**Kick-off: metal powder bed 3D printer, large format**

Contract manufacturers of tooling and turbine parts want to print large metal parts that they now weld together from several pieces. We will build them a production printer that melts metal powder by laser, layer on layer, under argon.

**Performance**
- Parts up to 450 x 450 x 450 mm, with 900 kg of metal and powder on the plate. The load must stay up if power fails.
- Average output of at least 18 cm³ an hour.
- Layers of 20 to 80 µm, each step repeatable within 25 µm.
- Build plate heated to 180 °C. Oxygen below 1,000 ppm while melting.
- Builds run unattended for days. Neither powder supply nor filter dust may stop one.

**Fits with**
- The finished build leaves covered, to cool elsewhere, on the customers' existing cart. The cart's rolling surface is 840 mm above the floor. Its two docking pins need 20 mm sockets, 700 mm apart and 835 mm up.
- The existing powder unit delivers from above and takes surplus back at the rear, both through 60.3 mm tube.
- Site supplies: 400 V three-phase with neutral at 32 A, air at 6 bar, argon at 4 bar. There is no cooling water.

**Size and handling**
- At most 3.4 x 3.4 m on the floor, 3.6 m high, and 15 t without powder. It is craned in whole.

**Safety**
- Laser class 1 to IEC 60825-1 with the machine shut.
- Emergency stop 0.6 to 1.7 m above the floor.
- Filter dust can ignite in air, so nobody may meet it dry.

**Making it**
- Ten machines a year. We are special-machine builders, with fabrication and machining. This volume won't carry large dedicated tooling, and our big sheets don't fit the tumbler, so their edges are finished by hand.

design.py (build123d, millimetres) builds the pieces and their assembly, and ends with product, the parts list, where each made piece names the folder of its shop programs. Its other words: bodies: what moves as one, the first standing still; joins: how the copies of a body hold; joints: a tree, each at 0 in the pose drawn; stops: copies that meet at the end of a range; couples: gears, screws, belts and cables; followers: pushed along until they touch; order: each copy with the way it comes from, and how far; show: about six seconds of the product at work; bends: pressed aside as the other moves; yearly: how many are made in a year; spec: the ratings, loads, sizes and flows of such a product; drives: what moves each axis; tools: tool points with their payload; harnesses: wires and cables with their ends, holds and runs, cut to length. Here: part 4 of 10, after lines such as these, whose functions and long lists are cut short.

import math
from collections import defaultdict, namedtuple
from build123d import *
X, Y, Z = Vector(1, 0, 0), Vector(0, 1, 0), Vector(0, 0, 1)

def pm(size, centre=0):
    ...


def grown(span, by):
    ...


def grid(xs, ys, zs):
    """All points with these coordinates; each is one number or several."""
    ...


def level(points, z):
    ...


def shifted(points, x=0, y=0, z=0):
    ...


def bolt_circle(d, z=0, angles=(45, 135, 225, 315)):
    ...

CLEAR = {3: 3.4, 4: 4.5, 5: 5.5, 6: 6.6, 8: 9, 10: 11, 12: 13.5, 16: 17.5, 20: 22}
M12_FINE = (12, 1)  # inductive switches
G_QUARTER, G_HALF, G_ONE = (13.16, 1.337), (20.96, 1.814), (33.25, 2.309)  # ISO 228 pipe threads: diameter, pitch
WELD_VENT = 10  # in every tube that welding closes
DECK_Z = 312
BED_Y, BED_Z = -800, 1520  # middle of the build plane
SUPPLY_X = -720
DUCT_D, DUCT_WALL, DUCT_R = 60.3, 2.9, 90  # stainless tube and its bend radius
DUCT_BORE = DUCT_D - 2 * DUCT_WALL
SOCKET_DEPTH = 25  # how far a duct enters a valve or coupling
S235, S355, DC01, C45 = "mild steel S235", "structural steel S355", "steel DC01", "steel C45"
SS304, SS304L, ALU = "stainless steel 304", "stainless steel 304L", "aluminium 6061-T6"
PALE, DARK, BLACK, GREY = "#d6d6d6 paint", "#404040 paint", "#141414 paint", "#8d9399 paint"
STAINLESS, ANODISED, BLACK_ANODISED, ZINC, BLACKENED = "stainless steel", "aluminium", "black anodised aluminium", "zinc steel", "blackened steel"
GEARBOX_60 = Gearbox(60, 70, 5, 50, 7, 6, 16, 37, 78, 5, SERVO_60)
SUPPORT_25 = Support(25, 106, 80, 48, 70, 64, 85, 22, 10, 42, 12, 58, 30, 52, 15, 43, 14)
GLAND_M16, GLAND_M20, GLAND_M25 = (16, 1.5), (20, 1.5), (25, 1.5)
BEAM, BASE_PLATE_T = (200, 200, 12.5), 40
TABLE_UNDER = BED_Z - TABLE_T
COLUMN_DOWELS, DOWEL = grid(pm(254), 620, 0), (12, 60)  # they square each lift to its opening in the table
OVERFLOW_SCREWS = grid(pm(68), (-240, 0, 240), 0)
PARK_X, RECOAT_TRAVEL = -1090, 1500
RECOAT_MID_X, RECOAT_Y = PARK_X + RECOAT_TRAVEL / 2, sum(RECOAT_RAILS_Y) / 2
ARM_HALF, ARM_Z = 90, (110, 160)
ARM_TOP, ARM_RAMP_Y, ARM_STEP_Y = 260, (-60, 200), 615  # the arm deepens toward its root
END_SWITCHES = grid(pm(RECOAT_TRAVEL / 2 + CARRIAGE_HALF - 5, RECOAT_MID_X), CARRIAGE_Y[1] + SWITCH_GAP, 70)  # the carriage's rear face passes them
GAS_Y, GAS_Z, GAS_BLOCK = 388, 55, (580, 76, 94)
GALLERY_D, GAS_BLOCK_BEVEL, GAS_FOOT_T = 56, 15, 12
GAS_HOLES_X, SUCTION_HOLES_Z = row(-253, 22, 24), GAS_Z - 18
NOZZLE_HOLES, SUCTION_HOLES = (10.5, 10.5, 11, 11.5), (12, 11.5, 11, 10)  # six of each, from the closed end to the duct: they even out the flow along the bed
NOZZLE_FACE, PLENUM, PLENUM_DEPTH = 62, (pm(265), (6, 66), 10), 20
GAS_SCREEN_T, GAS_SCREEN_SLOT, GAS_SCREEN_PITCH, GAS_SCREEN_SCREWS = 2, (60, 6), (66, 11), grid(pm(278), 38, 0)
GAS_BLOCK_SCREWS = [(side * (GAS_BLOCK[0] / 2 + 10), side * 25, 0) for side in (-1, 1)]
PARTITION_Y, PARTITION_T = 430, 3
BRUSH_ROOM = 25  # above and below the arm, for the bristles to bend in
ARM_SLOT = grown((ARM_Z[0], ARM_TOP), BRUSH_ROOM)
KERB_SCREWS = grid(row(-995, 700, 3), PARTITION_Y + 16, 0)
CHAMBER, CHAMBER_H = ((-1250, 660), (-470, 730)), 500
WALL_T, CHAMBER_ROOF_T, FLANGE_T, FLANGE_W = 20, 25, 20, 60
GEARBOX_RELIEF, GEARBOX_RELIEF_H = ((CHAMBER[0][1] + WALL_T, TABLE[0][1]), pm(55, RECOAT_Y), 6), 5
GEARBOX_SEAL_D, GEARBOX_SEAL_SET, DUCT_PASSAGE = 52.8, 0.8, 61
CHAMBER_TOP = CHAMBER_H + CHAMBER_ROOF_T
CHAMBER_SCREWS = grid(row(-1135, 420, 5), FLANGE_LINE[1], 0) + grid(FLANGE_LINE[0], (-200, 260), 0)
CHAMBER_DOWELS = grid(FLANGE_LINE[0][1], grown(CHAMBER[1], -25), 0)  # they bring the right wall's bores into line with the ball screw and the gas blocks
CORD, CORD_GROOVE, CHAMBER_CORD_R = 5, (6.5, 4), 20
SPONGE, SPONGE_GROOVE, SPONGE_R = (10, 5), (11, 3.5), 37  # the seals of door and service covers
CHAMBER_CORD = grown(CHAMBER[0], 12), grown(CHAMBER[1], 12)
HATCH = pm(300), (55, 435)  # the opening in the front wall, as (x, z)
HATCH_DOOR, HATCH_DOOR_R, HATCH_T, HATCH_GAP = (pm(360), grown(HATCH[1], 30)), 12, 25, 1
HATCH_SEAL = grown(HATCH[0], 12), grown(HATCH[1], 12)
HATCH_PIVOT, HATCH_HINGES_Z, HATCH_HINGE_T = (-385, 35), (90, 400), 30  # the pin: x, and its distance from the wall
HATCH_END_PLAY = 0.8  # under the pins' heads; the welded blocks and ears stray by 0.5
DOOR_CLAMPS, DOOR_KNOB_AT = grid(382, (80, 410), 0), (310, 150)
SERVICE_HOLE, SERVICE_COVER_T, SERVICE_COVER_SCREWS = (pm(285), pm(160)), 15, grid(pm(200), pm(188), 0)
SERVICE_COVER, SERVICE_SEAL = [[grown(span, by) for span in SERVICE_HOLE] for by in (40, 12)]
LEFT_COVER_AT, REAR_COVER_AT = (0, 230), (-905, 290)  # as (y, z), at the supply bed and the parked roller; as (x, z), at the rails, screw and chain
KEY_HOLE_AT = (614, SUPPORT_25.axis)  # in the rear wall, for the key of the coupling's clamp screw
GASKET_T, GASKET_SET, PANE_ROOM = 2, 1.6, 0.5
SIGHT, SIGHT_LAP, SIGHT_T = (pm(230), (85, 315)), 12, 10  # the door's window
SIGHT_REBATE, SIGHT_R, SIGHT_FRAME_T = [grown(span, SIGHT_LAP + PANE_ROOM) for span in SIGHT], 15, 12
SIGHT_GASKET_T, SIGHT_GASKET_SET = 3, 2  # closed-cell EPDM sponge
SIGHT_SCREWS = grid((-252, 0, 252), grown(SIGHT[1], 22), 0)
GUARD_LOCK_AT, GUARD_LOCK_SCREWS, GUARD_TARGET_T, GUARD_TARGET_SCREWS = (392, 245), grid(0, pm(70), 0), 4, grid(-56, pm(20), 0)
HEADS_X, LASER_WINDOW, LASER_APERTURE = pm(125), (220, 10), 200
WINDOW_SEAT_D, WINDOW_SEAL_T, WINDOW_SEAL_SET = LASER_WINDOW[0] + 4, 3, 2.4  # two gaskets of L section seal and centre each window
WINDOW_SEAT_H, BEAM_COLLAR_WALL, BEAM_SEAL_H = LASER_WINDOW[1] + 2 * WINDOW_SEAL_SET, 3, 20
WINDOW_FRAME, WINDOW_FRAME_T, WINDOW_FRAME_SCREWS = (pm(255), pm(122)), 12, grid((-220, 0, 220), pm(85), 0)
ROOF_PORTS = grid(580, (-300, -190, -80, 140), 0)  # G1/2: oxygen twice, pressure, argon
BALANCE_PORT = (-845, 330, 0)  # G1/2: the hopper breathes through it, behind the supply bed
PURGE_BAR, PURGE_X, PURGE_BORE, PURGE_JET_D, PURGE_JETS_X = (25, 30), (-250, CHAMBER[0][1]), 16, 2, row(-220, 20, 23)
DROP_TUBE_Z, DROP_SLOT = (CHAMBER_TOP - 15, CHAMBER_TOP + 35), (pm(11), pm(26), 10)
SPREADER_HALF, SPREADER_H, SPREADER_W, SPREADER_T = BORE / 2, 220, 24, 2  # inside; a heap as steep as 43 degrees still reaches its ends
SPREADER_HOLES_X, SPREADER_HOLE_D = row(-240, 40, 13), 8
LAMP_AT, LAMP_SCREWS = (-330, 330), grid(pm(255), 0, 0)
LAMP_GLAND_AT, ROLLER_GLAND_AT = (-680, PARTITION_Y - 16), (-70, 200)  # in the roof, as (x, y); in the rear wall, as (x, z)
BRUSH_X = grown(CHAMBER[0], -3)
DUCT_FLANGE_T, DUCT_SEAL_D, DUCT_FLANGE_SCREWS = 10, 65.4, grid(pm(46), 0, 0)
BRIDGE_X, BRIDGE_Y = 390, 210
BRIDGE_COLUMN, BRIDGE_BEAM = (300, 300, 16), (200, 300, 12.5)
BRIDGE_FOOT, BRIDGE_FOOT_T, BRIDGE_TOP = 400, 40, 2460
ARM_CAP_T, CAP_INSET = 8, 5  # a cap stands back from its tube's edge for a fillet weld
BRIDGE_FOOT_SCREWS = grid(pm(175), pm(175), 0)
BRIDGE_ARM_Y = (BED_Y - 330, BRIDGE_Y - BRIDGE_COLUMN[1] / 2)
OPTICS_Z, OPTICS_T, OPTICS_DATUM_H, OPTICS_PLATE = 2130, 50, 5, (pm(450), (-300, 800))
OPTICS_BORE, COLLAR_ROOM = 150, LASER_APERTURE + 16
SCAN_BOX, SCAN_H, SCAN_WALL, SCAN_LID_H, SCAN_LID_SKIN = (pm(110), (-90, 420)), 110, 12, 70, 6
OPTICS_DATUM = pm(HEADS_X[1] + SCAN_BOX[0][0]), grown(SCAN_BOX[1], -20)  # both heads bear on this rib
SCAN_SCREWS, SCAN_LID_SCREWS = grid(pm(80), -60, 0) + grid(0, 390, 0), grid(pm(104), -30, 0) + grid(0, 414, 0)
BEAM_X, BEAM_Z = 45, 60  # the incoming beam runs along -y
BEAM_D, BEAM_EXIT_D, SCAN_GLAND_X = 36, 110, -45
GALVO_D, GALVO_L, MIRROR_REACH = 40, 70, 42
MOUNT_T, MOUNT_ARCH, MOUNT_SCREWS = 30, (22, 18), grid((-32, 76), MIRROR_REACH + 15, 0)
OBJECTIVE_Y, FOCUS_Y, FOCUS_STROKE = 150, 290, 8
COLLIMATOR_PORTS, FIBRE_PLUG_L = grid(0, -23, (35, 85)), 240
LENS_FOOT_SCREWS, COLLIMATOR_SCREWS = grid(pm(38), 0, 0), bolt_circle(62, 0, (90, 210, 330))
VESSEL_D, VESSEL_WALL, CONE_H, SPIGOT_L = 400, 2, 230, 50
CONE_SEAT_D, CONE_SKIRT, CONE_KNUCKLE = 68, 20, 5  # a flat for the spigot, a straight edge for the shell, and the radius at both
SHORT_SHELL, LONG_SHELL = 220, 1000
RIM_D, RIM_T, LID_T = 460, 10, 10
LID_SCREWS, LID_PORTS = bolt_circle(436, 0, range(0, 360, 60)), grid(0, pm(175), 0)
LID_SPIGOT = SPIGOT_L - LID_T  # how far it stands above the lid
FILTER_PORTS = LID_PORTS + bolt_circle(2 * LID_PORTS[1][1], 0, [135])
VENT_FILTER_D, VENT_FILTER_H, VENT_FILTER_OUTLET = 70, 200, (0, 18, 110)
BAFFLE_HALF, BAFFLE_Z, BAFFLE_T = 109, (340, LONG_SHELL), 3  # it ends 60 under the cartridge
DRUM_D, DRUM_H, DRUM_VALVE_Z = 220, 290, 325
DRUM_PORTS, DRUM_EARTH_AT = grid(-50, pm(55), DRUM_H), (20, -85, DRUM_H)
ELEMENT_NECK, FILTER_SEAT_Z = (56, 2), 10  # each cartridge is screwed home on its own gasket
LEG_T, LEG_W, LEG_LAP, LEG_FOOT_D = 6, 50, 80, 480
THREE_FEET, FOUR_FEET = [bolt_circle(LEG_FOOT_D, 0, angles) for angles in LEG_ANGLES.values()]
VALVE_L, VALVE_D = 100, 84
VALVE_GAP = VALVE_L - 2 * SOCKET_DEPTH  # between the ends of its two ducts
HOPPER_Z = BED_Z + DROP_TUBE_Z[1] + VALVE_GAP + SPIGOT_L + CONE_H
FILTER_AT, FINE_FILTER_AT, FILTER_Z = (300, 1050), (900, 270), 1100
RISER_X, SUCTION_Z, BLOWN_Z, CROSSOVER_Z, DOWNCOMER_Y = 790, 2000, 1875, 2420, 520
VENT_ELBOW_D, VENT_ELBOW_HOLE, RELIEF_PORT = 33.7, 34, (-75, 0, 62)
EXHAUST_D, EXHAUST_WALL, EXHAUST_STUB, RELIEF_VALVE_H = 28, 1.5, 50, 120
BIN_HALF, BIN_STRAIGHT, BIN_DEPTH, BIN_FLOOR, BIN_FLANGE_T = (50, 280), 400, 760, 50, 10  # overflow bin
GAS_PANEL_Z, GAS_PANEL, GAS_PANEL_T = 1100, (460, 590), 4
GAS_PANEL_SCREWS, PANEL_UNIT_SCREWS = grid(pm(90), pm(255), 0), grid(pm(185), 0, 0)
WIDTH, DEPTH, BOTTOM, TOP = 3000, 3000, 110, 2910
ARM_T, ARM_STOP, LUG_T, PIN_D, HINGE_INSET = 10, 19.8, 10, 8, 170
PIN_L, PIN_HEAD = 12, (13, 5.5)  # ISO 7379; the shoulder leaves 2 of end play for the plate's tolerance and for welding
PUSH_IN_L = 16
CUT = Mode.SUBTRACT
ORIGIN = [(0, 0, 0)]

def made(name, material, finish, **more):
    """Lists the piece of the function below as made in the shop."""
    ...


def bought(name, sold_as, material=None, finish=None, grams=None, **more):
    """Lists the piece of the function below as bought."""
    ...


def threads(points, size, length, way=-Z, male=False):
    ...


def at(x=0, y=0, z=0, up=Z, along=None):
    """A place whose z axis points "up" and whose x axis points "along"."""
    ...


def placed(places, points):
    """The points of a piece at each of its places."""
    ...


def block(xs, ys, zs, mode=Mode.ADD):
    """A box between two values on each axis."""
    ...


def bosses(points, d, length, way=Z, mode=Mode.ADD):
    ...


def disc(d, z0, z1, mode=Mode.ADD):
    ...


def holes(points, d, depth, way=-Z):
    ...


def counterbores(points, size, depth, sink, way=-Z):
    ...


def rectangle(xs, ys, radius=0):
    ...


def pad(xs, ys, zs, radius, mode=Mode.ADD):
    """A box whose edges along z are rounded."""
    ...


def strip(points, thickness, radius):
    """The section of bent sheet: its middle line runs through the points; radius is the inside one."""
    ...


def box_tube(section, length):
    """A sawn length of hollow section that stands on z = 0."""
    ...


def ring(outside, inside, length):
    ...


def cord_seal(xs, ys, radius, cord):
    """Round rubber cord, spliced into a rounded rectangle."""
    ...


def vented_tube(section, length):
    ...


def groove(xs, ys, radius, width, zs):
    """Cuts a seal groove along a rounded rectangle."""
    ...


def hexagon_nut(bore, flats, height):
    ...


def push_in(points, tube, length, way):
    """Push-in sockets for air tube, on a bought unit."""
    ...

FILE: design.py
# ======================================================================================== Gas blocks and kerb
def gas_block(front, hole_sizes, hole_z, way):
    """A gallery along x, open toward +x, where the duct enters, with a row of graded holes."""
    length, width, height = GAS_BLOCK
    with BuildPart() as body:
        block(pm(length / 2), (-front, width / 2), (0, height))
        chamfer(body.edges().filter_by(Axis.X).group_by(Axis.Z)[-1], GAS_BLOCK_BEVEL)
        block(pm(length / 2 + 20), (-front, width / 2), (0, GAS_FOOT_T))
        holes(GAS_BLOCK_SCREWS, CLEAR[6], GAS_FOOT_T, Z)
        holes(grid(length / 2, 0, GAS_Z), GALLERY_D, length - 15, -X)
        holes(grid(length / 2, 0, GAS_Z), DUCT_D + 0.2, SOCKET_DEPTH, -X)
        for k, d in enumerate(hole_sizes):
            holes(grid(GAS_HOLES_X[6 * k:6 * k + 6], 0, hole_z), d, width, way)
    return body.part


@made("Nozzle block", ALU, ANODISED)
def make_nozzle_block():
    with BuildPart() as nozzles:
        add(gas_block(NOZZLE_FACE, NOZZLE_HOLES, GAS_Z, -Y))
        extrude(Plane.XZ.offset(NOZZLE_FACE) * rectangle(*PLENUM), PLENUM_DEPTH, dir=Y, mode=CUT)
        holes([(x, -NOZZLE_FACE, z) for x, z, _ in GAS_SCREEN_SCREWS], 5, 14, Y)
    return nozzles.part


@made("Nozzle screen", SS304, STAINLESS)
def make_nozzle_screen():
    """The jets spend themselves on its blank upper part, and the gas leaves its slots as one low sheet."""
    with BuildPart() as screen:
        with BuildSketch():
            add(rectangle(pm(GAS_BLOCK[0] / 2 - 2), (1, 75), 3))
            with Locations((0, 22)), GridLocations(*GAS_SCREEN_PITCH, 8, 3):
                SlotOverall(*GAS_SCREEN_SLOT, mode=CUT)
        extrude(amount=GAS_SCREEN_T)
        holes(GAS_SCREEN_SCREWS, CLEAR[5], GAS_SCREEN_T, Z)
    return screen.part


@made("Suction block", ALU, ANODISED)
def make_suction_block():
    return gas_block(GAS_BLOCK[1] / 2, SUCTION_HOLES, SUCTION_HOLES_Z, Y)


@made("Kerb", SS304, STAINLESS)
def make_kerb():
    """Keeps powder from the rails; the arm passes between it and the partition."""
    mid, (left, right) = PARTITION_T / 2, BRUSH_X
    with BuildPart() as kerb:
        section = strip([(PARTITION_Y + 26, mid), (PARTITION_Y + mid, mid), (PARTITION_Y + mid, ARM_SLOT[0])], PARTITION_T, 4)
        extrude(Plane.YZ.offset(left) * section, right - left, dir=X)
        holes(KERB_SCREWS, CLEAR[6], PARTITION_T, Z)
    return kerb.part


@bought("Slot brush", "antistatic strip brush 100 high, clip-on for 3 mm sheet, 1904 long", "PA6", "black plastic", 380, flexible=True)
def make_slot_brush():
    """Two of them close the slot; the bristles part round the arm. The sheet's edge lies on z = 0."""
    with BuildPart() as brush:
        block(BRUSH_X, pm(PARTITION_T / 2 + 1), (-12, 1))
        block(BRUSH_X, pm(PARTITION_T / 2), (-12, 0), CUT)
        block(BRUSH_X, pm(0.7), (1, (ARM_SLOT[1] - ARM_SLOT[0]) / 2 - 0.5))
        block(pm(ARM_HALF + 2, PARK_X), pm(1), (BRUSH_ROOM - 1, ARM_TOP), CUT)  # the bristles that the parked arm bends aside
    return brush.part


# ======================================================================================== Process chamber
RECOAT_DRIVE_PLACE = at(CHAMBER[0][1] + WALL_T, RECOAT_Y, SUPPORT_25.axis, -X, Y)


@made("Chamber flange", SS304L, STAINLESS)
def make_chamber_flange():
    with BuildPart() as flange:
        pad(grown(CHAMBER[0], FLANGE_W), grown(CHAMBER[1], FLANGE_W), (0, FLANGE_T), 15)
        block(*CHAMBER, (0, FLANGE_T), CUT)
        counterbores(level(CHAMBER_SCREWS, FLANGE_T), 10, FLANGE_T, 11)
        holes(CHAMBER_DOWELS, DOWEL[0], FLANGE_T, Z)
        pad(*GEARBOX_RELIEF[:2], (FLANGE_T - GEARBOX_RELIEF_H, FLANGE_T), GEARBOX_RELIEF[2], CUT)  # clears the recoater's gearbox
    return flange.part


def chamber_wall(span):
    """x along the wall, y up, its outer face on z = 0."""
    with BuildPart() as wall:
        block(span, (FLANGE_T, CHAMBER_H), (-WALL_T, 0))
    return wall.part


@made("Chamber front wall", SS304L, STAINLESS)
def make_chamber_front_wall():
    with BuildPart() as wall:
        add(chamber_wall(grown(CHAMBER[0], WALL_T)))
        pad(*HATCH, (-WALL_T, 0), 25, CUT)
        holes(DOOR_CLAMPS, 10, 16)
        holes(shifted(GUARD_LOCK_SCREWS, *GUARD_LOCK_AT), 5, 13)
    return wall.part


def service_hole(x, y):
    pad(*[[middle + end for end in span] for middle, span in zip((x, y), SERVICE_HOLE)], (-WALL_T, 0), 25, CUT)
    holes(shifted(SERVICE_COVER_SCREWS, x, y), 8, 14)


@made("Chamber rear wall", SS304L, STAINLESS)
def make_chamber_rear_wall():
    """Seen from behind, so x runs to the machine's left."""
    with BuildPart() as wall:
        add(chamber_wall([-x for x in grown(CHAMBER[0], WALL_T)]))
        holes([(-x, z, 0) for x, _, z in END_SWITCHES], M12_FINE[0], WALL_T)
        holes(grid(-ROLLER_GLAND_AT[0], ROLLER_GLAND_AT[1], 0), GLAND_M20[0], WALL_T)
        holes(grid(-KEY_HOLE_AT[0], KEY_HOLE_AT[1], 0), G_QUARTER[0], WALL_T)
        service_hole(-REAR_COVER_AT[0], REAR_COVER_AT[1])
    return wall.part


@made("Chamber left wall", SS304L, STAINLESS)
def make_chamber_left_wall():
    """Seen from the left, so x runs to the machine's front."""
    with BuildPart() as wall:
        add(chamber_wall([-y for y in CHAMBER[1]]))
        service_hole(-LEFT_COVER_AT[0], LEFT_COVER_AT[1])
    return wall.part


@made("Service cover", ALU, ANODISED)
def make_service_cover():
    with BuildPart() as cover:
        pad(*SERVICE_COVER, (0, SERVICE_COVER_T), HATCH_DOOR_R)
        groove(*SERVICE_SEAL, SPONGE_R, SPONGE_GROOVE[0], (0, SPONGE_GROOVE[1]))
        holes(SERVICE_COVER_SCREWS, CLEAR[8], SERVICE_COVER_T, Z)
    return cover.part


def sponge_frame(xs, ys):
    """Lies against the floor of its groove, and presses on z = 0."""
    with BuildPart() as seal:
        for by, mode in ((SPONGE[0] / 2, Mode.ADD), (-SPONGE[0] / 2, CUT)):
            pad(grown(xs, by), grown(ys, by), (SPONGE_GROOVE[1] - SPONGE[1], SPONGE_GROOVE[1]), SPONGE_R + by, mode)
    return seal.part


@bought("Service cover seal", "closed-cell silicone sponge 10 x 5, spliced ring 594 x 344", "foam", "#b5452c rubber", 25)
def make_service_cover_seal():
    return sponge_frame(*SERVICE_SEAL)


@made("Chamber right wall", SS304L, STAINLESS)
def make_chamber_right_wall():
    with BuildPart() as wall:
        add(chamber_wall(CHAMBER[1]))
        with Locations(*grid(pm(GAS_Y), GAS_Z, 0)):
            holes(ORIGIN, DUCT_PASSAGE, WALL_T)
            holes(DUCT_FLANGE_SCREWS, 6, 14)
        with Locations((RECOAT_Y, SUPPORT_25.axis)):  # planetary square 60
            holes(ORIGIN, GEARBOX_60.spigot, WALL_T)
            holes(ORIGIN, GEARBOX_SEAL_D, GEARBOX_SEAL_SET)  # for the O-ring
            holes(bolt_circle(GEARBOX_60.circle), GEARBOX_60.screw, 13)
    return wall.part


@bought("Gearbox seal", "ORING 50x1")
def make_gearbox_seal():
    with BuildPart() as seal:
        Torus(25.5, 0.5)
    return seal.part


@made("Chamber roof", SS304L, STAINLESS)
def make_chamber_roof():
    with BuildPart() as roof:
        block(grown(CHAMBER[0], WALL_T), grown(CHAMBER[1], WALL_T), (-CHAMBER_ROOF_T, 0))
        holes(grid(HEADS_X, 0, 0), LASER_APERTURE, CHAMBER_ROOF_T)
        holes(grid(HEADS_X, 0, -CHAMBER_ROOF_T), WINDOW_SEAT_D, WINDOW_SEAT_H, Z)
        holes(level(WINDOW_FRAME_SCREWS, -CHAMBER_ROOF_T), 6, 17, Z)
        holes(ROOF_PORTS + [BALANCE_PORT], G_HALF[0], CHAMBER_ROOF_T)
        holes(level([LAMP_GLAND_AT], 0), GLAND_M16[0], CHAMBER_ROOF_T)
        holes(grid(SUPPLY_X, 0, 0), DUCT_D, CHAMBER_TOP - DROP_TUBE_Z[0])
        pad([SUPPLY_X + x for x in DROP_SLOT[0]], DROP_SLOT[1], (-CHAMBER_ROOF_T, 0), DROP_SLOT[2], CUT)
        holes(shifted(THREE_FEET, SUPPLY_X), 10, 17)
        holes(grid(grown(CHAMBER[0], -50), grown(CHAMBER[1], -50), 0), 12, 16)  # for swivel rings
    return roof.part


@made("Purge bar", SS304L, STAINLESS)
def make_purge_bar():
    """Welded under the roof, with its open end against the right wall: all fresh argon comes in through it, and sweeps the laser windows."""
    width, height = PURGE_BAR
    with BuildPart() as bar:
        block(PURGE_X, pm(width / 2), (-height, 0))
        holes(grid(PURGE_X[1], 0, -height / 2), PURGE_BORE, PURGE_X[1] - PURGE_X[0] - 15, -X)
        holes(grid(ROOF_PORTS[-1][0], 0, 0), 12, height / 2)
        holes(grid(PURGE_JETS_X, -width / 2, -height / 2), PURGE_JET_D, width / 2, Y)
    return bar.part


@made("Partition", SS304L, STAINLESS)
def make_partition():
    with BuildPart() as sheet:
        block(CHAMBER[0], (ARM_SLOT[1], CHAMBER_H), (-PARTITION_T, 0))
        holes(shifted(LAMP_SCREWS, *LAMP_AT), 5, PARTITION_T)
    return sheet.part


@made("Drop tube", SS304L, STAINLESS)
def make_drop_tube():
    return ring(DUCT_D, DUCT_BORE, DROP_TUBE_Z[1] - DROP_TUBE_Z[0])


@made("Spreader pan", SS304L, STAINLESS)
def make_spreader_pan():
    """Back and ends of the narrow box under the drop tube; it hangs from y = 0."""
    mid, top = SPREADER_T / 2, SPREADER_T + SPREADER_W
    end = SPREADER_HALF + mid
    with BuildPart() as pan:
        extrude(Plane.XZ * strip([(-end, top), (-end, mid), (end, mid), (end, top)], SPREADER_T, SPREADER_T), SPREADER_H, dir=-Y)
        fillet(pan.edges().filter_by(Axis.X).group_by(Axis.Z)[-1].group_by(Axis.Y)[0], SPREADER_T)
    return pan.part


@made("Spreader cover", SS304L, STAINLESS)
def make_spreader_cover():
    """Front and floor of that box. More powder can enter than leave, so all its equal holes are covered, and lay an even ridge as long as the roller."""
    mid = SPREADER_T / 2
    floor = -SPREADER_H - mid
    with BuildPart() as cover:
        extrude(Plane.YZ * strip([(0, mid), (floor, mid), (floor, -SPREADER_W - SPREADER_T)], SPREADER_T, SPREADER_T), SPREADER_HALF + SPREADER_T, both=True)
        holes(grid(SPREADER_HOLES_X, -SPREADER_H, -SPREADER_W / 2), SPREADER_HOLE_D, SPREADER_T, -Y)
    return cover.part


@bought("Chamber seal", "FKM cord 5, spliced ring 1934 x 1224", "rubber FKM", "black rubber", 230)
def make_chamber_seal():
    return cord_seal(*CHAMBER_CORD, CHAMBER_CORD_R, CORD)


@bought("Chamber lamp", "LED strip lamp 540, 24 V 16 W, IP67", "aluminium", "#e9e4f7 plastic", 600)
def make_chamber_lamp():
    with BuildPart() as lamp:
        block(pm(270), pm(14), (0, 7))
        extrude(Plane.YZ * rectangle(pm(14), (2, 26), 10), 240, both=True)
        holes(LAMP_SCREWS, CLEAR[5], 7, Z)
    return lamp.part


@made("Chamber door", SS304L, STAINLESS)
def make_chamber_door():
    with BuildPart() as door:
        pad(*HATCH_DOOR, (0, HATCH_T), HATCH_DOOR_R)
        pad(*SIGHT, (0, HATCH_T), SIGHT_R, CUT)
        pad(*SIGHT_REBATE, (HATCH_T - SIGHT_T - 2 * SIGHT_GASKET_SET, HATCH_T), SIGHT_R, CUT)
        groove(*HATCH_SEAL, SPONGE_R, SPONGE_GROOVE[0], (0, SPONGE_GROOVE[1] - HATCH_GAP))
        holes(level(SIGHT_SCREWS + shifted(GUARD_TARGET_SCREWS, *GUARD_LOCK_AT), HATCH_T), 5, 13)
        holes(level([DOOR_KNOB_AT], HATCH_T), 10, 16)
    return door.part


@bought("Chamber door seal", "closed-cell silicone sponge 10 x 5, spliced ring 624 x 404", "foam", "#b5452c rubber", 28)
def make_chamber_door_seal():
    return sponge_frame(*HATCH_SEAL)


def mushroom_knob(stud):
    with BuildPart() as knob:
        disc(40, 22, 36)
        fillet(knob.edges().filter_by(GeomType.CIRCLE), 5)
        disc(18, 0, 22)
        disc(10, -stud, 0)
    return knob.part


@bought("Door knob", "mushroom knob 40 with stud M10", "bakelite", "black plastic", 45, threads=threads(ORIGIN, 10, 12, male=True))
def make_door_knob():
    return mushroom_knob(12)


@bought("Stowing knob", "mushroom knob 40 with steel stud M10 x 20", "bakelite", "black plastic", 50, threads=threads(ORIGIN, 10, 20, male=True))
def make_stowing_knob():
    return mushroom_knob(20)


@made("Sight gasket", "foam", "black rubber")
def make_sight_gasket():
    with BuildPart() as gasket:
        pad(grown(SIGHT[0], SIGHT_LAP), grown(SIGHT[1], SIGHT_LAP), (0, SIGHT_GASKET_T), SIGHT_R)
        pad(*SIGHT, (0, SIGHT_GASKET_T), SIGHT_R, CUT)
    return gasket.part


@bought("Sight glass", "laser filter glass 484 x 254 x 10, OD 7 at 1070 nm", "glass", "clear", 3100)
def make_sight_glass():
    with BuildPart() as pane:
        pad(grown(SIGHT[0], SIGHT_LAP), grown(SIGHT[1], SIGHT_LAP), (-SIGHT_T, 0), SIGHT_R)
    return pane.part


@made("Sight frame", SS304, BLACK)
def make_sight_frame():
    with BuildPart() as frame:
        pad(grown(SIGHT[0], 32), grown(SIGHT[1], 32), (0, SIGHT_FRAME_T), 12)
        pad(*SIGHT, (0, SIGHT_FRAME_T), SIGHT_R, CUT)
        holes(SIGHT_SCREWS, CLEAR[5], SIGHT_FRAME_T, Z)
    return frame.part


HATCH_HINGE_PLACES = [at(HATCH_PIVOT[0], z, HATCH_PIVOT[1], Y) for z in HATCH_HINGES_Z]
HATCH_OFFSET = HATCH_PIVOT[1] - HATCH_GAP - HATCH_T  # from the pin to the door's outer face


@made("Chamber hinge block", SS304L, STAINLESS)
def make_chamber_hinge_block():
    """The pin is on z; the wall lies toward +y. Its tail stops the door at 90 degrees."""
    with BuildPart() as hinge:
        with BuildSketch() as outline:
            Polygon((-15, -42), (HATCH_OFFSET, -42), (HATCH_OFFSET, -22), (15, -10), (15, HATCH_PIVOT[1]), (-15, HATCH_PIVOT[1]), align=None)
            fillet(outline.vertices().sort_by(Axis.Y)[2], 9)
        extrude(amount=-HATCH_HINGE_T)
        holes(ORIGIN, 6, 16)
    return hinge.part


@made("Chamber hinge ear", SS304L, STAINLESS)
def make_chamber_hinge_ear():
    edge = HATCH_DOOR[0][0] - HATCH_PIVOT[0]
    with BuildPart() as ear:
        with BuildSketch():
            Polygon((8, -9), (edge, HATCH_OFFSET), (edge, HATCH_OFFSET + 22), (-7, 9), align=None)
            Circle(13)
            Circle(PIN_D / 2, mode=CUT)
        extrude(amount=PIN_L - HATCH_END_PLAY)
    return ear.part


SWING_CLAMP = "stainless swing clamp M10 with hand lever, quarter turn, 1200 N"


@bought("Swing clamp base", SWING_CLAMP, SS304, STAINLESS, 130, threads=threads(ORIGIN, 10, 13, male=True))
def make_swing_clamp_base():
    with BuildPart() as base:
        disc(30, 0, HATCH_GAP + HATCH_T - 0.1)
        disc(10, -13, 0)
        disc(14.1, 5, HATCH_GAP + HATCH_T, CUT)
    return base.part


@bought("Swing clamp lever", SWING_CLAMP, SS304, "black plastic", 160)
def make_swing_clamp_lever():
    face = HATCH_GAP + HATCH_T
    with BuildPart() as lever:
        with BuildSketch(Plane.YZ.offset(-42)):  # its ramps draw the door onto the seal
            Polygon((-4, face), (4, face), (14, face + 2), (14, face + 14), (-14, face + 14), (-14, face + 2), align=None)
        extrude(amount=56)
        disc(14, 6, face + 2)
        pad((-10, 70), pm(8), (face + 14, face + 26), 6)
    return lever.part


GUARD_LOCK = "coded magnetic guard lock 24 V, 500 N, two safety outputs"


@bought("Guard lock", GUARD_LOCK, "PA6-GF30", "#d8b400 plastic", 480)
def make_guard_lock():
    with BuildPart() as lock:
        pad(pm(20), pm(85), (0, HATCH_GAP + HATCH_T), 4)
        holes(GUARD_LOCK_SCREWS, CLEAR[5], HATCH_GAP + HATCH_T, Z)
    return lock.part


@bought("Guard lock target", "coded armature plate for the guard lock", "steel", ZINC, 200)
def make_guard_lock_target():
    with BuildPart() as target:
        pad((-68, 20), pm(35), (0, GUARD_TARGET_T), 4)
        holes(GUARD_TARGET_SCREWS, CLEAR[5], GUARD_TARGET_T, Z)
    return target.part


@bought("Laser window", "fused silica window 220 x 10, coated for 1070 nm", "glass", "clear", 835)
def make_laser_window():
    with BuildPart() as window:
        disc(LASER_WINDOW[0], -LASER_WINDOW[1], 0)
    return window.part


@bought("Window seal", "L-section sight glass gasket for a 220 disc, 3 thick, FKM", "rubber", "black rubber", 44)
def make_window_seal():
    with BuildPart() as seal:
        add(ring(WINDOW_SEAT_D, LASER_APERTURE + 6, WINDOW_SEAL_T))
        add(ring(WINDOW_SEAT_D, LASER_WINDOW[0], WINDOW_SEAL_T + 3))
    return seal.part


@made("Window frame", SS304, STAINLESS)
def make_window_frame():
    """Holds both windows up in their seats; it comes off from inside, through the chamber's door."""
    with BuildPart() as frame:
        pad(*WINDOW_FRAME, (-WINDOW_FRAME_T, 0), 40)
        holes(grid(HEADS_X, 0, 0), LASER_APERTURE + 6, WINDOW_FRAME_T)
        holes(WINDOW_FRAME_SCREWS, CLEAR[6], WINDOW_FRAME_T)
    return frame.part


@made("Beam collar", SS304L, STAINLESS)
def make_beam_collar():
    """Shrouds the beam from the roof up into the optics plate."""
    return ring(LASER_APERTURE + 2 * BEAM_COLLAR_WALL, LASER_APERTURE, OPTICS_Z - OPTICS_T - BED_Z - CHAMBER_TOP + 8)


@bought("Beam seal", "V-ring VA-200, FKM, for a shaft of 190 to 210, 25 wide, fitted at 20", "rubber FKM", "black rubber", 210)
def make_beam_seal():
    """Stretched onto a collar. Its lip presses on the optics plate, at z = 0: it shuts dust out of the beam's path, and lets the chamber move."""
    r = LASER_APERTURE / 2 + BEAM_COLLAR_WALL - 1
    with BuildPart() as seal:
        with BuildSketch(Plane.XZ):
            Polygon((r, -BEAM_SEAL_H), (r + 11, -BEAM_SEAL_H), (r + 9, -7), (r + 4, -7), (r + 16, -2), (r + 16, 0.6), (r + 11, 0.6), (r, -4), align=None)
        revolve(axis=Axis.Z)
    return seal.part


PORT_THREAD = threads(ORIGIN, G_HALF, 14, male=True)


def port_device(d, height, probe=0, bore=0):
    """Something that screws into a G1/2 port."""
    with BuildPart() as device:
        with BuildSketch():
            RegularPolygon(13.5, 6, major_radius=False)
        extrude(amount=10)
        disc(G_HALF[0], -14, 0)
        disc(d, 10, height)
        if probe:
            disc(12, -probe, 0)
        if bore:
            disc(bore, -14, height, CUT)
    return device.part


@bought("Oxygen sensor", "zirconia oxygen transmitter G1/2, 10 ppm to 25%, 24 V, 4-20 mA", SS304, STAINLESS, 380, threads=PORT_THREAD)
def make_oxygen_sensor():
    return port_device(45, 95, probe=60)


@bought("Pressure sensor", "low pressure transmitter G1/2, -250 to +250 mbar, 24 V, 4-20 mA", SS304, STAINLESS, 160, threads=PORT_THREAD)
def make_pressure_sensor():
    return port_device(26, 75)


@bought("Relief valve", "relief valve G1, 50 mbar, kv 8, with 24 V purge solenoid and clamp sleeve for tube 28", SS304, STAINLESS, 1100, threads=threads(ORIGIN, G_ONE, 18, male=True))
def make_relief_valve():
    with BuildPart() as valve:
        add(hexagon_nut(25, 41, 12))
        disc(G_ONE[0], -18, 0)
        disc(55, 12, RELIEF_VALVE_H - SOCKET_DEPTH)
        with Locations((0, 0, RELIEF_VALVE_H - SOCKET_DEPTH)):
            add(ring(EXHAUST_D + 12, EXHAUST_D, SOCKET_DEPTH))
            bosses(grid(EXHAUST_D / 2 + 8, -14, SOCKET_DEPTH / 2), 10, 28, Y)  # the sleeve's screw
        bosses(grid(0, 0, 50), 16, 32, -Y)  # the solenoid's socket
        disc(25, -18, 30, CUT)  # up to its shut poppet
    return valve.part


@made("Exhaust pipe", SS304, STAINLESS)
def make_exhaust_pipe():
    """The hall's extraction duct is clamped on its end, above the casing's roof."""
    return ring(EXHAUST_D, EXHAUST_D - 2 * EXHAUST_WALL, TOP + EXHAUST_STUB - BLOWN_Z - RELIEF_PORT[2] - RELIEF_VALVE_H + SOCKET_DEPTH)


@bought("Argon inlet", "push-in stud G1/2 for tube 12", "brass", "nickel", 45, threads=PORT_THREAD)
def make_argon_inlet():
    with BuildPart() as stud:
        add(port_device(21, 26, bore=8))
        disc(12, 12, 26, CUT)
    return stud.part


@bought("Low level probe", "capacitive level switch G1/2, probe 220, 24 V", SS304, STAINLESS, 300, threads=PORT_THREAD)
def make_low_level_probe():
    return port_device(26, 65, probe=220)


@bought("High level probe", "capacitive level switch G1/2, probe 140, 24 V", SS304, STAINLESS, 240, threads=PORT_THREAD)
def make_high_level_probe():
    """A heap as steep as 40 degrees covers its tip before it reaches the inlet."""
    return port_device(26, 65, probe=140)


@bought("Hopper vent filter", "vent filter with upright bowl, antistatic pleated PTFE cartridge 0.05 m2, on a double shut-off quick coupling G1/2, with self-sealing push-in 12", SS304, STAINLESS, 1000, threads=PORT_THREAD)
def make_hopper_vent_filter():
    """Keeps the dust in the hopper; argon passes to the chamber while it is filled, and back while it is drawn off."""
    _, face, height = VENT_FILTER_OUTLET
    with BuildPart() as housing:
        add(port_device(32, VENT_FILTER_H))  # up to the head, this is the coupling
        block(pm(face), pm(face), pm(15, height))
        disc(VENT_FILTER_D, height + 15, VENT_FILTER_H)
        push_in([VENT_FILTER_OUTLET], 12, PUSH_IN_L, Y)
        disc(15, -14, height + 5, CUT)
        holes(grid(0, 0, height), 8, face + PUSH_IN_L, Y)
    return housing.part


# ======================================================================================== Optics bridge
@made("Bridge foot", S355, GREY)
def make_bridge_foot():
    with BuildPart() as foot:
        pad(pm(BRIDGE_FOOT / 2), pm(BRIDGE_FOOT / 2), (0, BRIDGE_FOOT_T), 15)
        holes(BRIDGE_FOOT_SCREWS, CLEAR[20], BRIDGE_FOOT_T, Z)
    return foot.part


@made("Bridge column", S355, GREY)
def make_bridge_column():
    foot = DECK_Z + BRIDGE_FOOT_T
    with BuildPart() as column:
        add(box_tube(BRIDGE_COLUMN, BRIDGE_TOP - foot))
        holes([(-BRIDGE_COLUMN[0] / 2, s, GAS_PANEL_Z + z - foot) for s, z, _ in GAS_PANEL_SCREWS], 8, BRIDGE_COLUMN[2], X)
    return column.part


@made("Bridge cap", S355, GREY)
def make_bridge_cap():
    with BuildPart() as cap:
        pad(pm(BRIDGE_COLUMN[0] / 2 - CAP_INSET), pm(BRIDGE_COLUMN[1] / 2 - CAP_INSET), (0, 20), 2 * BRIDGE_COLUMN[2] - CAP_INSET)
        holes(ORIGIN, 20, 20, Z)  # M20, for an eye bolt
    return cap.part


@made("Bridge arm", S355, GREY)
def make_bridge_arm():
    return box_tube(BRIDGE_BEAM, BRIDGE_ARM_Y[1] - BRIDGE_ARM_Y[0])


@made("Arm cap", S355, GREY)
def make_arm_cap():
    width, height, wall = BRIDGE_BEAM
    with BuildPart() as cap:
        pad(pm(width / 2 - CAP_INSET), pm(height / 2 - CAP_INSET), (0, ARM_CAP_T), 2 * wall - CAP_INSET)
        disc(WELD_VENT, 0, ARM_CAP_T, CUT)
    return cap.part


@made("Column tie", S355, GREY)
def make_column_tie():
    return vented_tube(BRIDGE_BEAM, 2 * BRIDGE_X - BRIDGE_COLUMN[0])


@made("Arm tie", S355, GREY)
def make_arm_tie():
    return vented_tube(BEAM, 2 * BRIDGE_X - BRIDGE_BEAM[0])


@made("Optics plate", S355, GREY)
def make_optics_plate():
    with BuildPart() as plate:
        pad(*OPTICS_PLATE, (-OPTICS_T, 0), 20)
        block(*OPTICS_DATUM, (0, OPTICS_DATUM_H))
        holes(grid(0, (-105, 600), 0), 16, 30)  # for eye bolts
        with Locations(*grid(HEADS_X, 0, 0)):
            holes(ORIGIN, OPTICS_BORE, OPTICS_T)
            holes(grid(0, 0, -OPTICS_T), COLLAR_ROOM, 12, Z)  # the beam collar stands free in it
            holes(SCAN_SCREWS, 8, 20)
    return plate.part


# ======================================================================================== Scan heads
@made("Scan housing", ALU, BLACK_ANODISED)
def make_scan_housing():
    with BuildPart() as housing:
        pad(*SCAN_BOX, (0, SCAN_H), 10)
        pad(grown(SCAN_BOX[0], -SCAN_WALL), grown(SCAN_BOX[1], -SCAN_WALL), (SCAN_WALL, SCAN_H), 16, CUT)
        holes(ORIGIN, BEAM_EXIT_D, SCAN_WALL, Z)
        holes(SCAN_SCREWS, CLEAR[8], SCAN_WALL, Z)
        counterbores(MOUNT_SCREWS, 6, SCAN_WALL, 7, Z)
        holes(placed([at(BEAM_X, y) for y in (OBJECTIVE_Y, FOCUS_Y)], LENS_FOOT_SCREWS), 5, SCAN_WALL, Z)
        holes(level(SCAN_LID_SCREWS, SCAN_H), 6, 14)
        holes(grid(SCAN_GLAND_X, SCAN_BOX[1][1], BEAM_Z), GLAND_M25[0], SCAN_WALL, -Y)
        with Locations(at(BEAM_X, SCAN_BOX[1][1], BEAM_Z, Y)):
            holes(ORIGIN, BEAM_D, SCAN_WALL)
            holes(COLLIMATOR_SCREWS, 4, SCAN_WALL)
    return housing.part


@made("Scan lid", ALU, BLACK_ANODISED)
def make_scan_lid():
    with BuildPart() as lid:
        pad(*SCAN_BOX, (0, SCAN_LID_H), 10)
        pad(grown(SCAN_BOX[0], -SCAN_WALL), grown(SCAN_BOX[1], -SCAN_WALL), (0, SCAN_LID_H - SCAN_LID_SKIN), 16, CUT)
        holes(SCAN_LID_SCREWS, CLEAR[6], SCAN_LID_H, Z)
    return lid.part

@made("Mirror mount", ALU, ANODISED)
def make_mirror_mount():
    """Holds the two galvanometers at right angles; its origin is the middle of the second mirror."""
    near, far, floor = MIRROR_REACH, MIRROR_REACH + MOUNT_T, SCAN_WALL - BEAM_Z
    with BuildPart() as mount:
        block((-42, 86), (near, far), (floor, far))
        block((BEAM_X - 30, 86), (-30, far), (near, far))
        extrude(Plane.XZ.offset(-near) * rectangle((-far, BEAM_X - 30), (30, 2 * far), 11), MOUNT_T, dir=Y, mode=CUT)
        extrude(Plane.XZ.offset(-near) * rectangle(pm(MOUNT_ARCH[0]), pm(MOUNT_ARCH[1], floor), 11), MOUNT_T, dir=Y, mode=CUT)  # clears the beam to the bed's rear edge
        holes(grid(0, near, 0), GALVO_D, MOUNT_T, Y)
        holes(grid(BEAM_X, near, 0), BEAM_D, MOUNT_T, Y)
        holes(grid(BEAM_X, 0, far), GALVO_D, MOUNT_T)
        holes(grid(0, (near + far) / 2, 30), 5, 12)
        holes(grid(BEAM_X, -30, (near + far) / 2), 5, 12, Y)
        holes(level(MOUNT_SCREWS, floor), 6, 16, Z)
    return mount.part


GALVO = "galvanometer scanner motor with 30 mm mirror, 24 V, 0.3 N m"
FOCUS = "voice coil focus actuator with lens, stroke 16, 24 V, 20 N"


@bought("Galvanometer", GALVO, "steel", "black paint", 420)
def make_galvanometer():
    """The mirror's middle is the origin; the motor stands above it."""
    with BuildPart() as motor:
        disc(GALVO_D, MIRROR_REACH, MIRROR_REACH + GALVO_L)
        disc(8.1, MIRROR_REACH, MIRROR_REACH + GALVO_L - 15, CUT)
    return motor.part


@bought("Scan mirror", GALVO, "glass", "chrome", 45)
def make_scan_mirror():
    with BuildPart() as rotor:
        block(pm(2), pm(21), pm(26))
        chamfer(rotor.edges().filter_by(Axis.X), 10)
        disc(8, 22, MIRROR_REACH + GALVO_L - 16)
    return rotor.part


def lens_stand(length):
    """A mount about a beam along y, on a foot with two screws."""
    height = BEAM_Z - SCAN_WALL
    with BuildPart() as stand:
        block(pm(46), pm(length / 2), (0, 8))
        block(pm(30), pm(length / 2), (0, height + 30))
        holes(grid(0, -length / 2, height), 36, length, Y)
        holes(LENS_FOOT_SCREWS, CLEAR[5], 8, Z)
    return stand.part


@bought("Focus actuator", FOCUS, "aluminium", "black paint", 650)
def make_focus_actuator():
    with BuildPart() as case:
        add(lens_stand(80))
        holes(grid(0, -20 - FOCUS_STROKE, BEAM_Z - SCAN_WALL), 44.1, 40 + 2 * FOCUS_STROKE, Y)
    return case.part


@bought("Focus lens", FOCUS, "glass", "clear", 60)
def make_focus_lens():
    with BuildPart() as cell:
        bosses(grid(0, -20, BEAM_Z - SCAN_WALL), 44, 40, Y)
        holes(grid(0, -15, BEAM_Z - SCAN_WALL), 36, 35, Y)
    return cell.part


@bought("Objective lens", "fused silica focusing lens 44 in its stand, coated for 1070 nm", "aluminium", "black paint", 333)
def make_objective_lens():
    with BuildPart() as lens:
        add(lens_stand(36))
        bosses(grid(0, -5, BEAM_Z - SCAN_WALL), 44, 10, Y)  # the glass
    return lens.part


@bought("Collimator", "water-cooled fibre collimator f 100, QBH socket, 1 kW", "aluminium", "gold", 750)
def make_collimator():
    with BuildPart() as collimator:
        disc(74, 0, 8)
        disc(50, 8, 110)
        disc(34, 110, 150)
        disc(34, 0, 20, CUT)
        disc(20, 150, FIBRE_PLUG_L)  # the fibre's QBH plug
        push_in(COLLIMATOR_PORTS, 8, PUSH_IN_L, -Y)
        holes(COLLIMATOR_SCREWS, CLEAR[4], 8, Z)
    return collimator.part


# ======================================================================================== Vessels
def cone_line(by):
    """The inside of the cone as (r, z), or a line that lies "by" further out."""
    rim = VESSEL_D / 2 - VESSEL_WALL
    slope = math.atan2(CONE_H - VESSEL_WALL - CONE_SKIRT, rim - CONE_SEAT_D / 2)
    floor = VESSEL_WALL - CONE_H - by
    return [(DUCT_BORE / 2, floor), (CONE_SEAT_D / 2 + by * math.tan(slope / 2), floor), (rim + by, -CONE_SKIRT - by * math.tan(math.pi / 4 - slope / 2)), (rim + by, 0)]


@made("Vessel cone", SS304, STAINLESS)
def make_vessel_cone():
    with BuildPart() as cone:
        revolve(Plane.XZ * strip(cone_line(VESSEL_WALL / 2), VESSEL_WALL, CONE_KNUCKLE), Axis.Z)
    return cone.part


@made("Short shell", SS304, STAINLESS)
def make_short_shell():
    return ring(VESSEL_D, VESSEL_D - 2 * VESSEL_WALL, SHORT_SHELL)


@made("Long shell", SS304, STAINLESS)
def make_long_shell():
    with BuildPart() as shell:
        add(ring(VESSEL_D, VESSEL_D - 2 * VESSEL_WALL, LONG_SHELL))
        holes(grid(0, 0, SUCTION_Z - FILTER_Z), DUCT_D, VESSEL_D, -X)
    return shell.part


@made("Filter baffle", SS304, STAINLESS)
def make_filter_baffle():
    """Welded across the shell before the inlet. It takes the jet, and leads the gas down past the cartridge, so that powder and spatter drop into the cone."""
    with BuildPart() as baffle:
        block(pm(BAFFLE_HALF), BAFFLE_Z, (-BAFFLE_T, 0))
    return baffle.part


@made("Spigot", SS304, STAINLESS)
def make_spigot():
    return ring(DUCT_D, DUCT_BORE, SPIGOT_L)


@made("Vessel rim", SS304, STAINLESS)
def make_vessel_rim():
    with BuildPart() as rim:
        add(ring(RIM_D, VESSEL_D, RIM_T))
        holes(LID_SCREWS, 8, RIM_T, Z)
    return rim.part


@made("Lid gasket", "rubber EPDM", "black rubber")
def make_lid_gasket():
    with BuildPart() as gasket:
        add(ring(RIM_D, VESSEL_D, GASKET_T))
        holes(LID_SCREWS, CLEAR[8], GASKET_T, Z)
    return gasket.part


def vessel_lid(bore, ports):
    with BuildPart() as lid:
        add(ring(RIM_D, bore, LID_T))
        holes(LID_SCREWS, CLEAR[8], LID_T, Z)
        holes(ports, G_HALF[0], LID_T, Z)
    return lid.part


@made("Hopper lid", SS304, STAINLESS)
def make_hopper_lid():
    return vessel_lid(DUCT_D, FILTER_PORTS)


@made("Filter lid", SS304, STAINLESS)
def make_filter_lid():
    return vessel_lid(ELEMENT_NECK[0], FILTER_PORTS)


@made("Fine filter lid", SS304, STAINLESS)
def make_fine_filter_lid():
    return vessel_lid(DUCT_D, FILTER_PORTS)


@made("Filter seat", SS304, STAINLESS)
def make_filter_seat():
    """Parts the fine filter's shell from its cone; the cartridge stands on it, neck down."""
    return ring(VESSEL_D - 2 * VESSEL_WALL, ELEMENT_NECK[0], LID_T)


def vessel_leg(height):
    """A flat bar with its foot bent outward; the shell's side lies on x = 0, its foot on z = height."""
    reach = (LEG_FOOT_D - VESSEL_D) / 2
    with BuildPart() as leg:
        extrude(Plane.XZ * strip([(reach + 18, LEG_T / 2), (LEG_T / 2, LEG_T / 2), (LEG_T / 2, height + LEG_LAP)], LEG_T, 9), LEG_W / 2, both=True)
        holes(grid(reach, 0, 0), CLEAR[10], LEG_T, Z)
    return leg.part


@made("Hopper leg", SS304, STAINLESS)
def make_hopper_leg():
    return vessel_leg(HOPPER_Z - BED_Z - CHAMBER_TOP)


@made("Filter leg", SS304, STAINLESS)
def make_filter_leg():
    return vessel_leg(FILTER_Z - DECK_Z)


NECK_THREAD = threads(ORIGIN, ELEMENT_NECK, LID_T - 1, Z, male=True)


def filter_element(length):
    """A pleated cartridge below its gasket's face; the gas passes from outside to its core, and leaves by the neck."""
    with BuildPart() as element:
        with BuildSketch(Plane.XY.offset(-14)):
            Polygon(*[bolt_circle(300 - 50 * (k % 2), 0, [k * 6])[0][:2] for k in range(60)], align=None)
        extrude(amount=24 - length)
        disc(310, -14, -3)
        disc(100, -3, 0)  # the bonded gasket
        disc(ELEMENT_NECK[0], 0, LID_T - 1)
        disc(310, -length, 10 - length)
        disc(220, 10 - length, -14, CUT)
        disc(50, -14, LID_T, CUT)
    return element.part


@bought("Filter cartridge", "antistatic PTFE membrane filter cartridge 310 x 600, 9.5 m2, neck M56 x 2 with gasket", "polyester", "#e6e1d3 plastic", 4600, threads=NECK_THREAD)
def make_filter_cartridge():
    return filter_element(600)


@bought("Fine filter cartridge", "HEPA H13 filter cartridge 310 x 165, neck M56 x 2 with gasket", "glass fibre", "#f4f4f0 plastic", 1900, threads=NECK_THREAD)
def make_fine_filter_cartridge():
    return filter_element(165)


@bought("Flooding valve", "self-sealing quick coupling G1/2 with 10 l/min flow limiter, for flooding the shut filter before it is opened", SS304, STAINLESS, 190, threads=PORT_THREAD)
def make_flooding_valve():
    return port_device(28, 55)


@bought("Filter vent valve", "relief and overflow valve G1/2, 150 mbar, kv 3, with lifting knob and hose tail 19", SS304, STAINLESS, 420, threads=PORT_THREAD)
def make_filter_vent_valve():
    """Lets the argon out as the water rises; water from its hose shows that the cartridge is covered."""
    with BuildPart() as valve:
        add(port_device(26, 70))
        disc(36, 20, 60)
        disc(8, 70, 80)
        disc(22, 80, 88)
        bosses(grid(0, 0, 42), 19, 50, Y)
        holes(grid(0, 50, 42), 15, 40, -Y)
        disc(15, -14, 25, CUT)  # up to its shut poppet
    return valve.part


DUST_SPIGOT_Z = FILTER_Z - CONE_H - 2 * SPIGOT_L - VALVE_GAP
DUST_DRUM = "stainless passivation drum 220 across, 10 l, with hand butterfly valve in its neck 60.3, flooding coupling, 150 mbar vent valve and earth stud"


@bought("Dust drum", DUST_DRUM, SS304, STAINLESS, 5600)
def make_dust_drum():
    """Shut and flooded, and with its clamp slid down the neck, it passes out between the filter's right legs."""
    top = DUST_SPIGOT_Z - 2 - DECK_Z
    with BuildPart() as drum:
        disc(DRUM_D, 0, DRUM_H)
        disc(DUCT_D, DRUM_H, top)
        disc(VALVE_D, *pm(18, DRUM_VALVE_Z))
        bosses(grid(0, 0, DRUM_VALVE_Z), 26, 54, X)
        bosses(DRUM_PORTS, 28, 50)
        with Locations(DRUM_EARTH_AT):
            add(make_earth_stud())
        disc(DRUM_D - 2 * VESSEL_WALL, VESSEL_WALL, DRUM_H - VESSEL_WALL, CUT)
        disc(DUCT_BORE, VESSEL_WALL, top, CUT)
        holes(grid(-36, 0, DRUM_VALVE_Z), 10.1, 90, X)
    return drum.part


def butterfly(reach):
    """The disc, shut, on a stem along x."""
    with BuildPart() as flap:
        with BuildSketch(Plane.XZ):
            Polygon((0, -3), (DUCT_BORE / 2 - 0.06, -0.5), (DUCT_BORE / 2 - 0.06, 0.5), (0, 3), align=None)
        revolve(axis=Axis.Z)
        bosses(grid(-35, 0, 0), 10, 35 + reach, X)
    return flap.part


@bought("Drum valve disc", DUST_DRUM, SS304, STAINLESS, 140)
def make_drum_valve_disc():
    with BuildPart() as flap:
        add(butterfly(56))
        extrude(Plane.YZ.offset(54.1) * rectangle((-80, 9), pm(8), 6), 6, dir=X)  # its lever latches open and shut
    return flap.part


VALVE = "butterfly valve DN50 with clamp sleeves for tube 60.3 and spring-return air actuator, 15 N m"


@bought("Valve body", VALVE, SS304, STAINLESS, 2900)
def make_valve_body():
    with BuildPart() as body:
        disc(VALVE_D - 10, *pm(VALVE_L / 2))
        disc(VALVE_D, *pm(18))
        bosses(ORIGIN, 30, 70, X)
        extrude(Plane.XZ * rectangle((65, 135), pm(32), 12), 65, both=True)  # actuator
        for side in (-1, 1):  # air in, and the spring room's vent
            push_in(grid(100, side * 65, 0), 6, PUSH_IN_L, Y * side)
        disc(DUCT_BORE, *pm(VALVE_L / 2), CUT)
        for side in (-1, 1):
            disc(DUCT_D, side * VALVE_GAP / 2, side * VALVE_L / 2, CUT)
        holes(grid(-36, 0, 0), 10.1, 150, X)
    return body.part


@bought("Valve disc", VALVE, SS304, STAINLESS, 180)
def make_valve_disc():
    return butterfly(113)


@bought("Hand valve", "butterfly valve DN50 with clamp sleeves for tube 60.3, latching hand lever, and self-sealing drain coupling above its disc", SS304, STAINLESS, 1540)
def make_hand_valve():
    """Shut, it keeps the fine filter's water from the blower; a hose on its coupling drains the filter."""
    with BuildPart() as body:
        disc(VALVE_D - 10, *pm(VALVE_L / 2))
        disc(VALVE_D, *pm(18))
        bosses(ORIGIN, 26, 54, X)
        bosses(grid(0, 0, 10), 24, 75, Y)  # drain coupling
        disc(DUCT_BORE, *pm(VALVE_L / 2), CUT)
        for side in (-1, 1):
            disc(DUCT_D, side * VALVE_GAP / 2, side * VALVE_L / 2, CUT)
        holes(grid(0, 0, 10), 10, 60, Y)  # up to its shut poppet
        bosses(grid(-30, 0, 0), 10, 90, X)  # stem, open disc and lever are drawn in one with the body, as the stem is sealed
        bosses(grid(0, -1.5, 0), DUCT_BORE - 0.5, 3, Y)
        block((54, 60), pm(8), (-80, 9))
    return body.part


# ======================================================================================== Overflow bin
@made("Bin flange", SS304, STAINLESS)
def make_bin_flange(thickness=BIN_FLANGE_T):
    with BuildPart() as flange:
        pad(pm(80), pm(BIN_HALF[1] + 22), (-thickness, 0), 8)
        pad(pm(BIN_HALF[0] - 4), pm(BIN_HALF[1] - 4), (-thickness, 0), 8, CUT)
        holes(OVERFLOW_SCREWS, CLEAR[8], thickness)
    return flange.part


@made("Bin gasket", "rubber EPDM", "black rubber")
def make_bin_gasket():
    return make_bin_flange(GASKET_T)


def bin_outline(by):
    side = [(BIN_HALF[1] + by, 0), (BIN_HALF[1] + by, -BIN_STRAIGHT), (BIN_FLOOR + by, -BIN_DEPTH - by)]
    return side + [(-y, z) for y, z in side[::-1]]


@made("Bin wrapper", SS304, STAINLESS)
def make_bin_wrapper():
    """One half; the two are welded along the middle of the floor."""
    with BuildPart() as wrapper:
        extrude(Plane.YZ * strip(bin_outline(0)[:3] + [(0, -BIN_DEPTH)], VESSEL_WALL, 3), BIN_HALF[0], both=True)
        holes(grid(0, 0, 5 - BIN_DEPTH), DUCT_BORE, 10)
    return wrapper.part


@made("Bin side", SS304, STAINLESS)
def make_bin_side():
    with BuildPart() as side:
        with BuildSketch():
            Polygon(*bin_outline(4)[::-1], align=None)
        extrude(amount=VESSEL_WALL)
    return side.part


# ======================================================================================== Ducts and blower
def duct(corners):
    """Bent tube through these corners; the first is its origin."""
    path = shifted(corners, *(-Vector(corners[0])))
    with BuildPart() as tube:
        with BuildLine():
            FilletPolyline(*path, radius=DUCT_R)
        with BuildSketch(Plane(path[0], z_dir=path[1])):
            Circle(DUCT_D / 2)
            Circle(DUCT_BORE / 2, mode=CUT)
        sweep()
    return tube.part


def chamber_duct(y, height):
    """From a gas block out through the chamber's right wall, and up."""
    return [(GAS_BLOCK[0] / 2 - SOCKET_DEPTH + 1, BED_Y + y, BED_Z + GAS_Z), (RISER_X, BED_Y + y, BED_Z + GAS_Z), (RISER_X, BED_Y + y, height)]


FILTER_INLET_X = FILTER_AT[0] + VESSEL_D / 2 + LID_SPIGOT
BIN_OUTLET_Z = TABLE_UNDER - GASKET_SET - BIN_FLANGE_T - BIN_DEPTH - VESSEL_WALL / 2 - SPIGOT_L
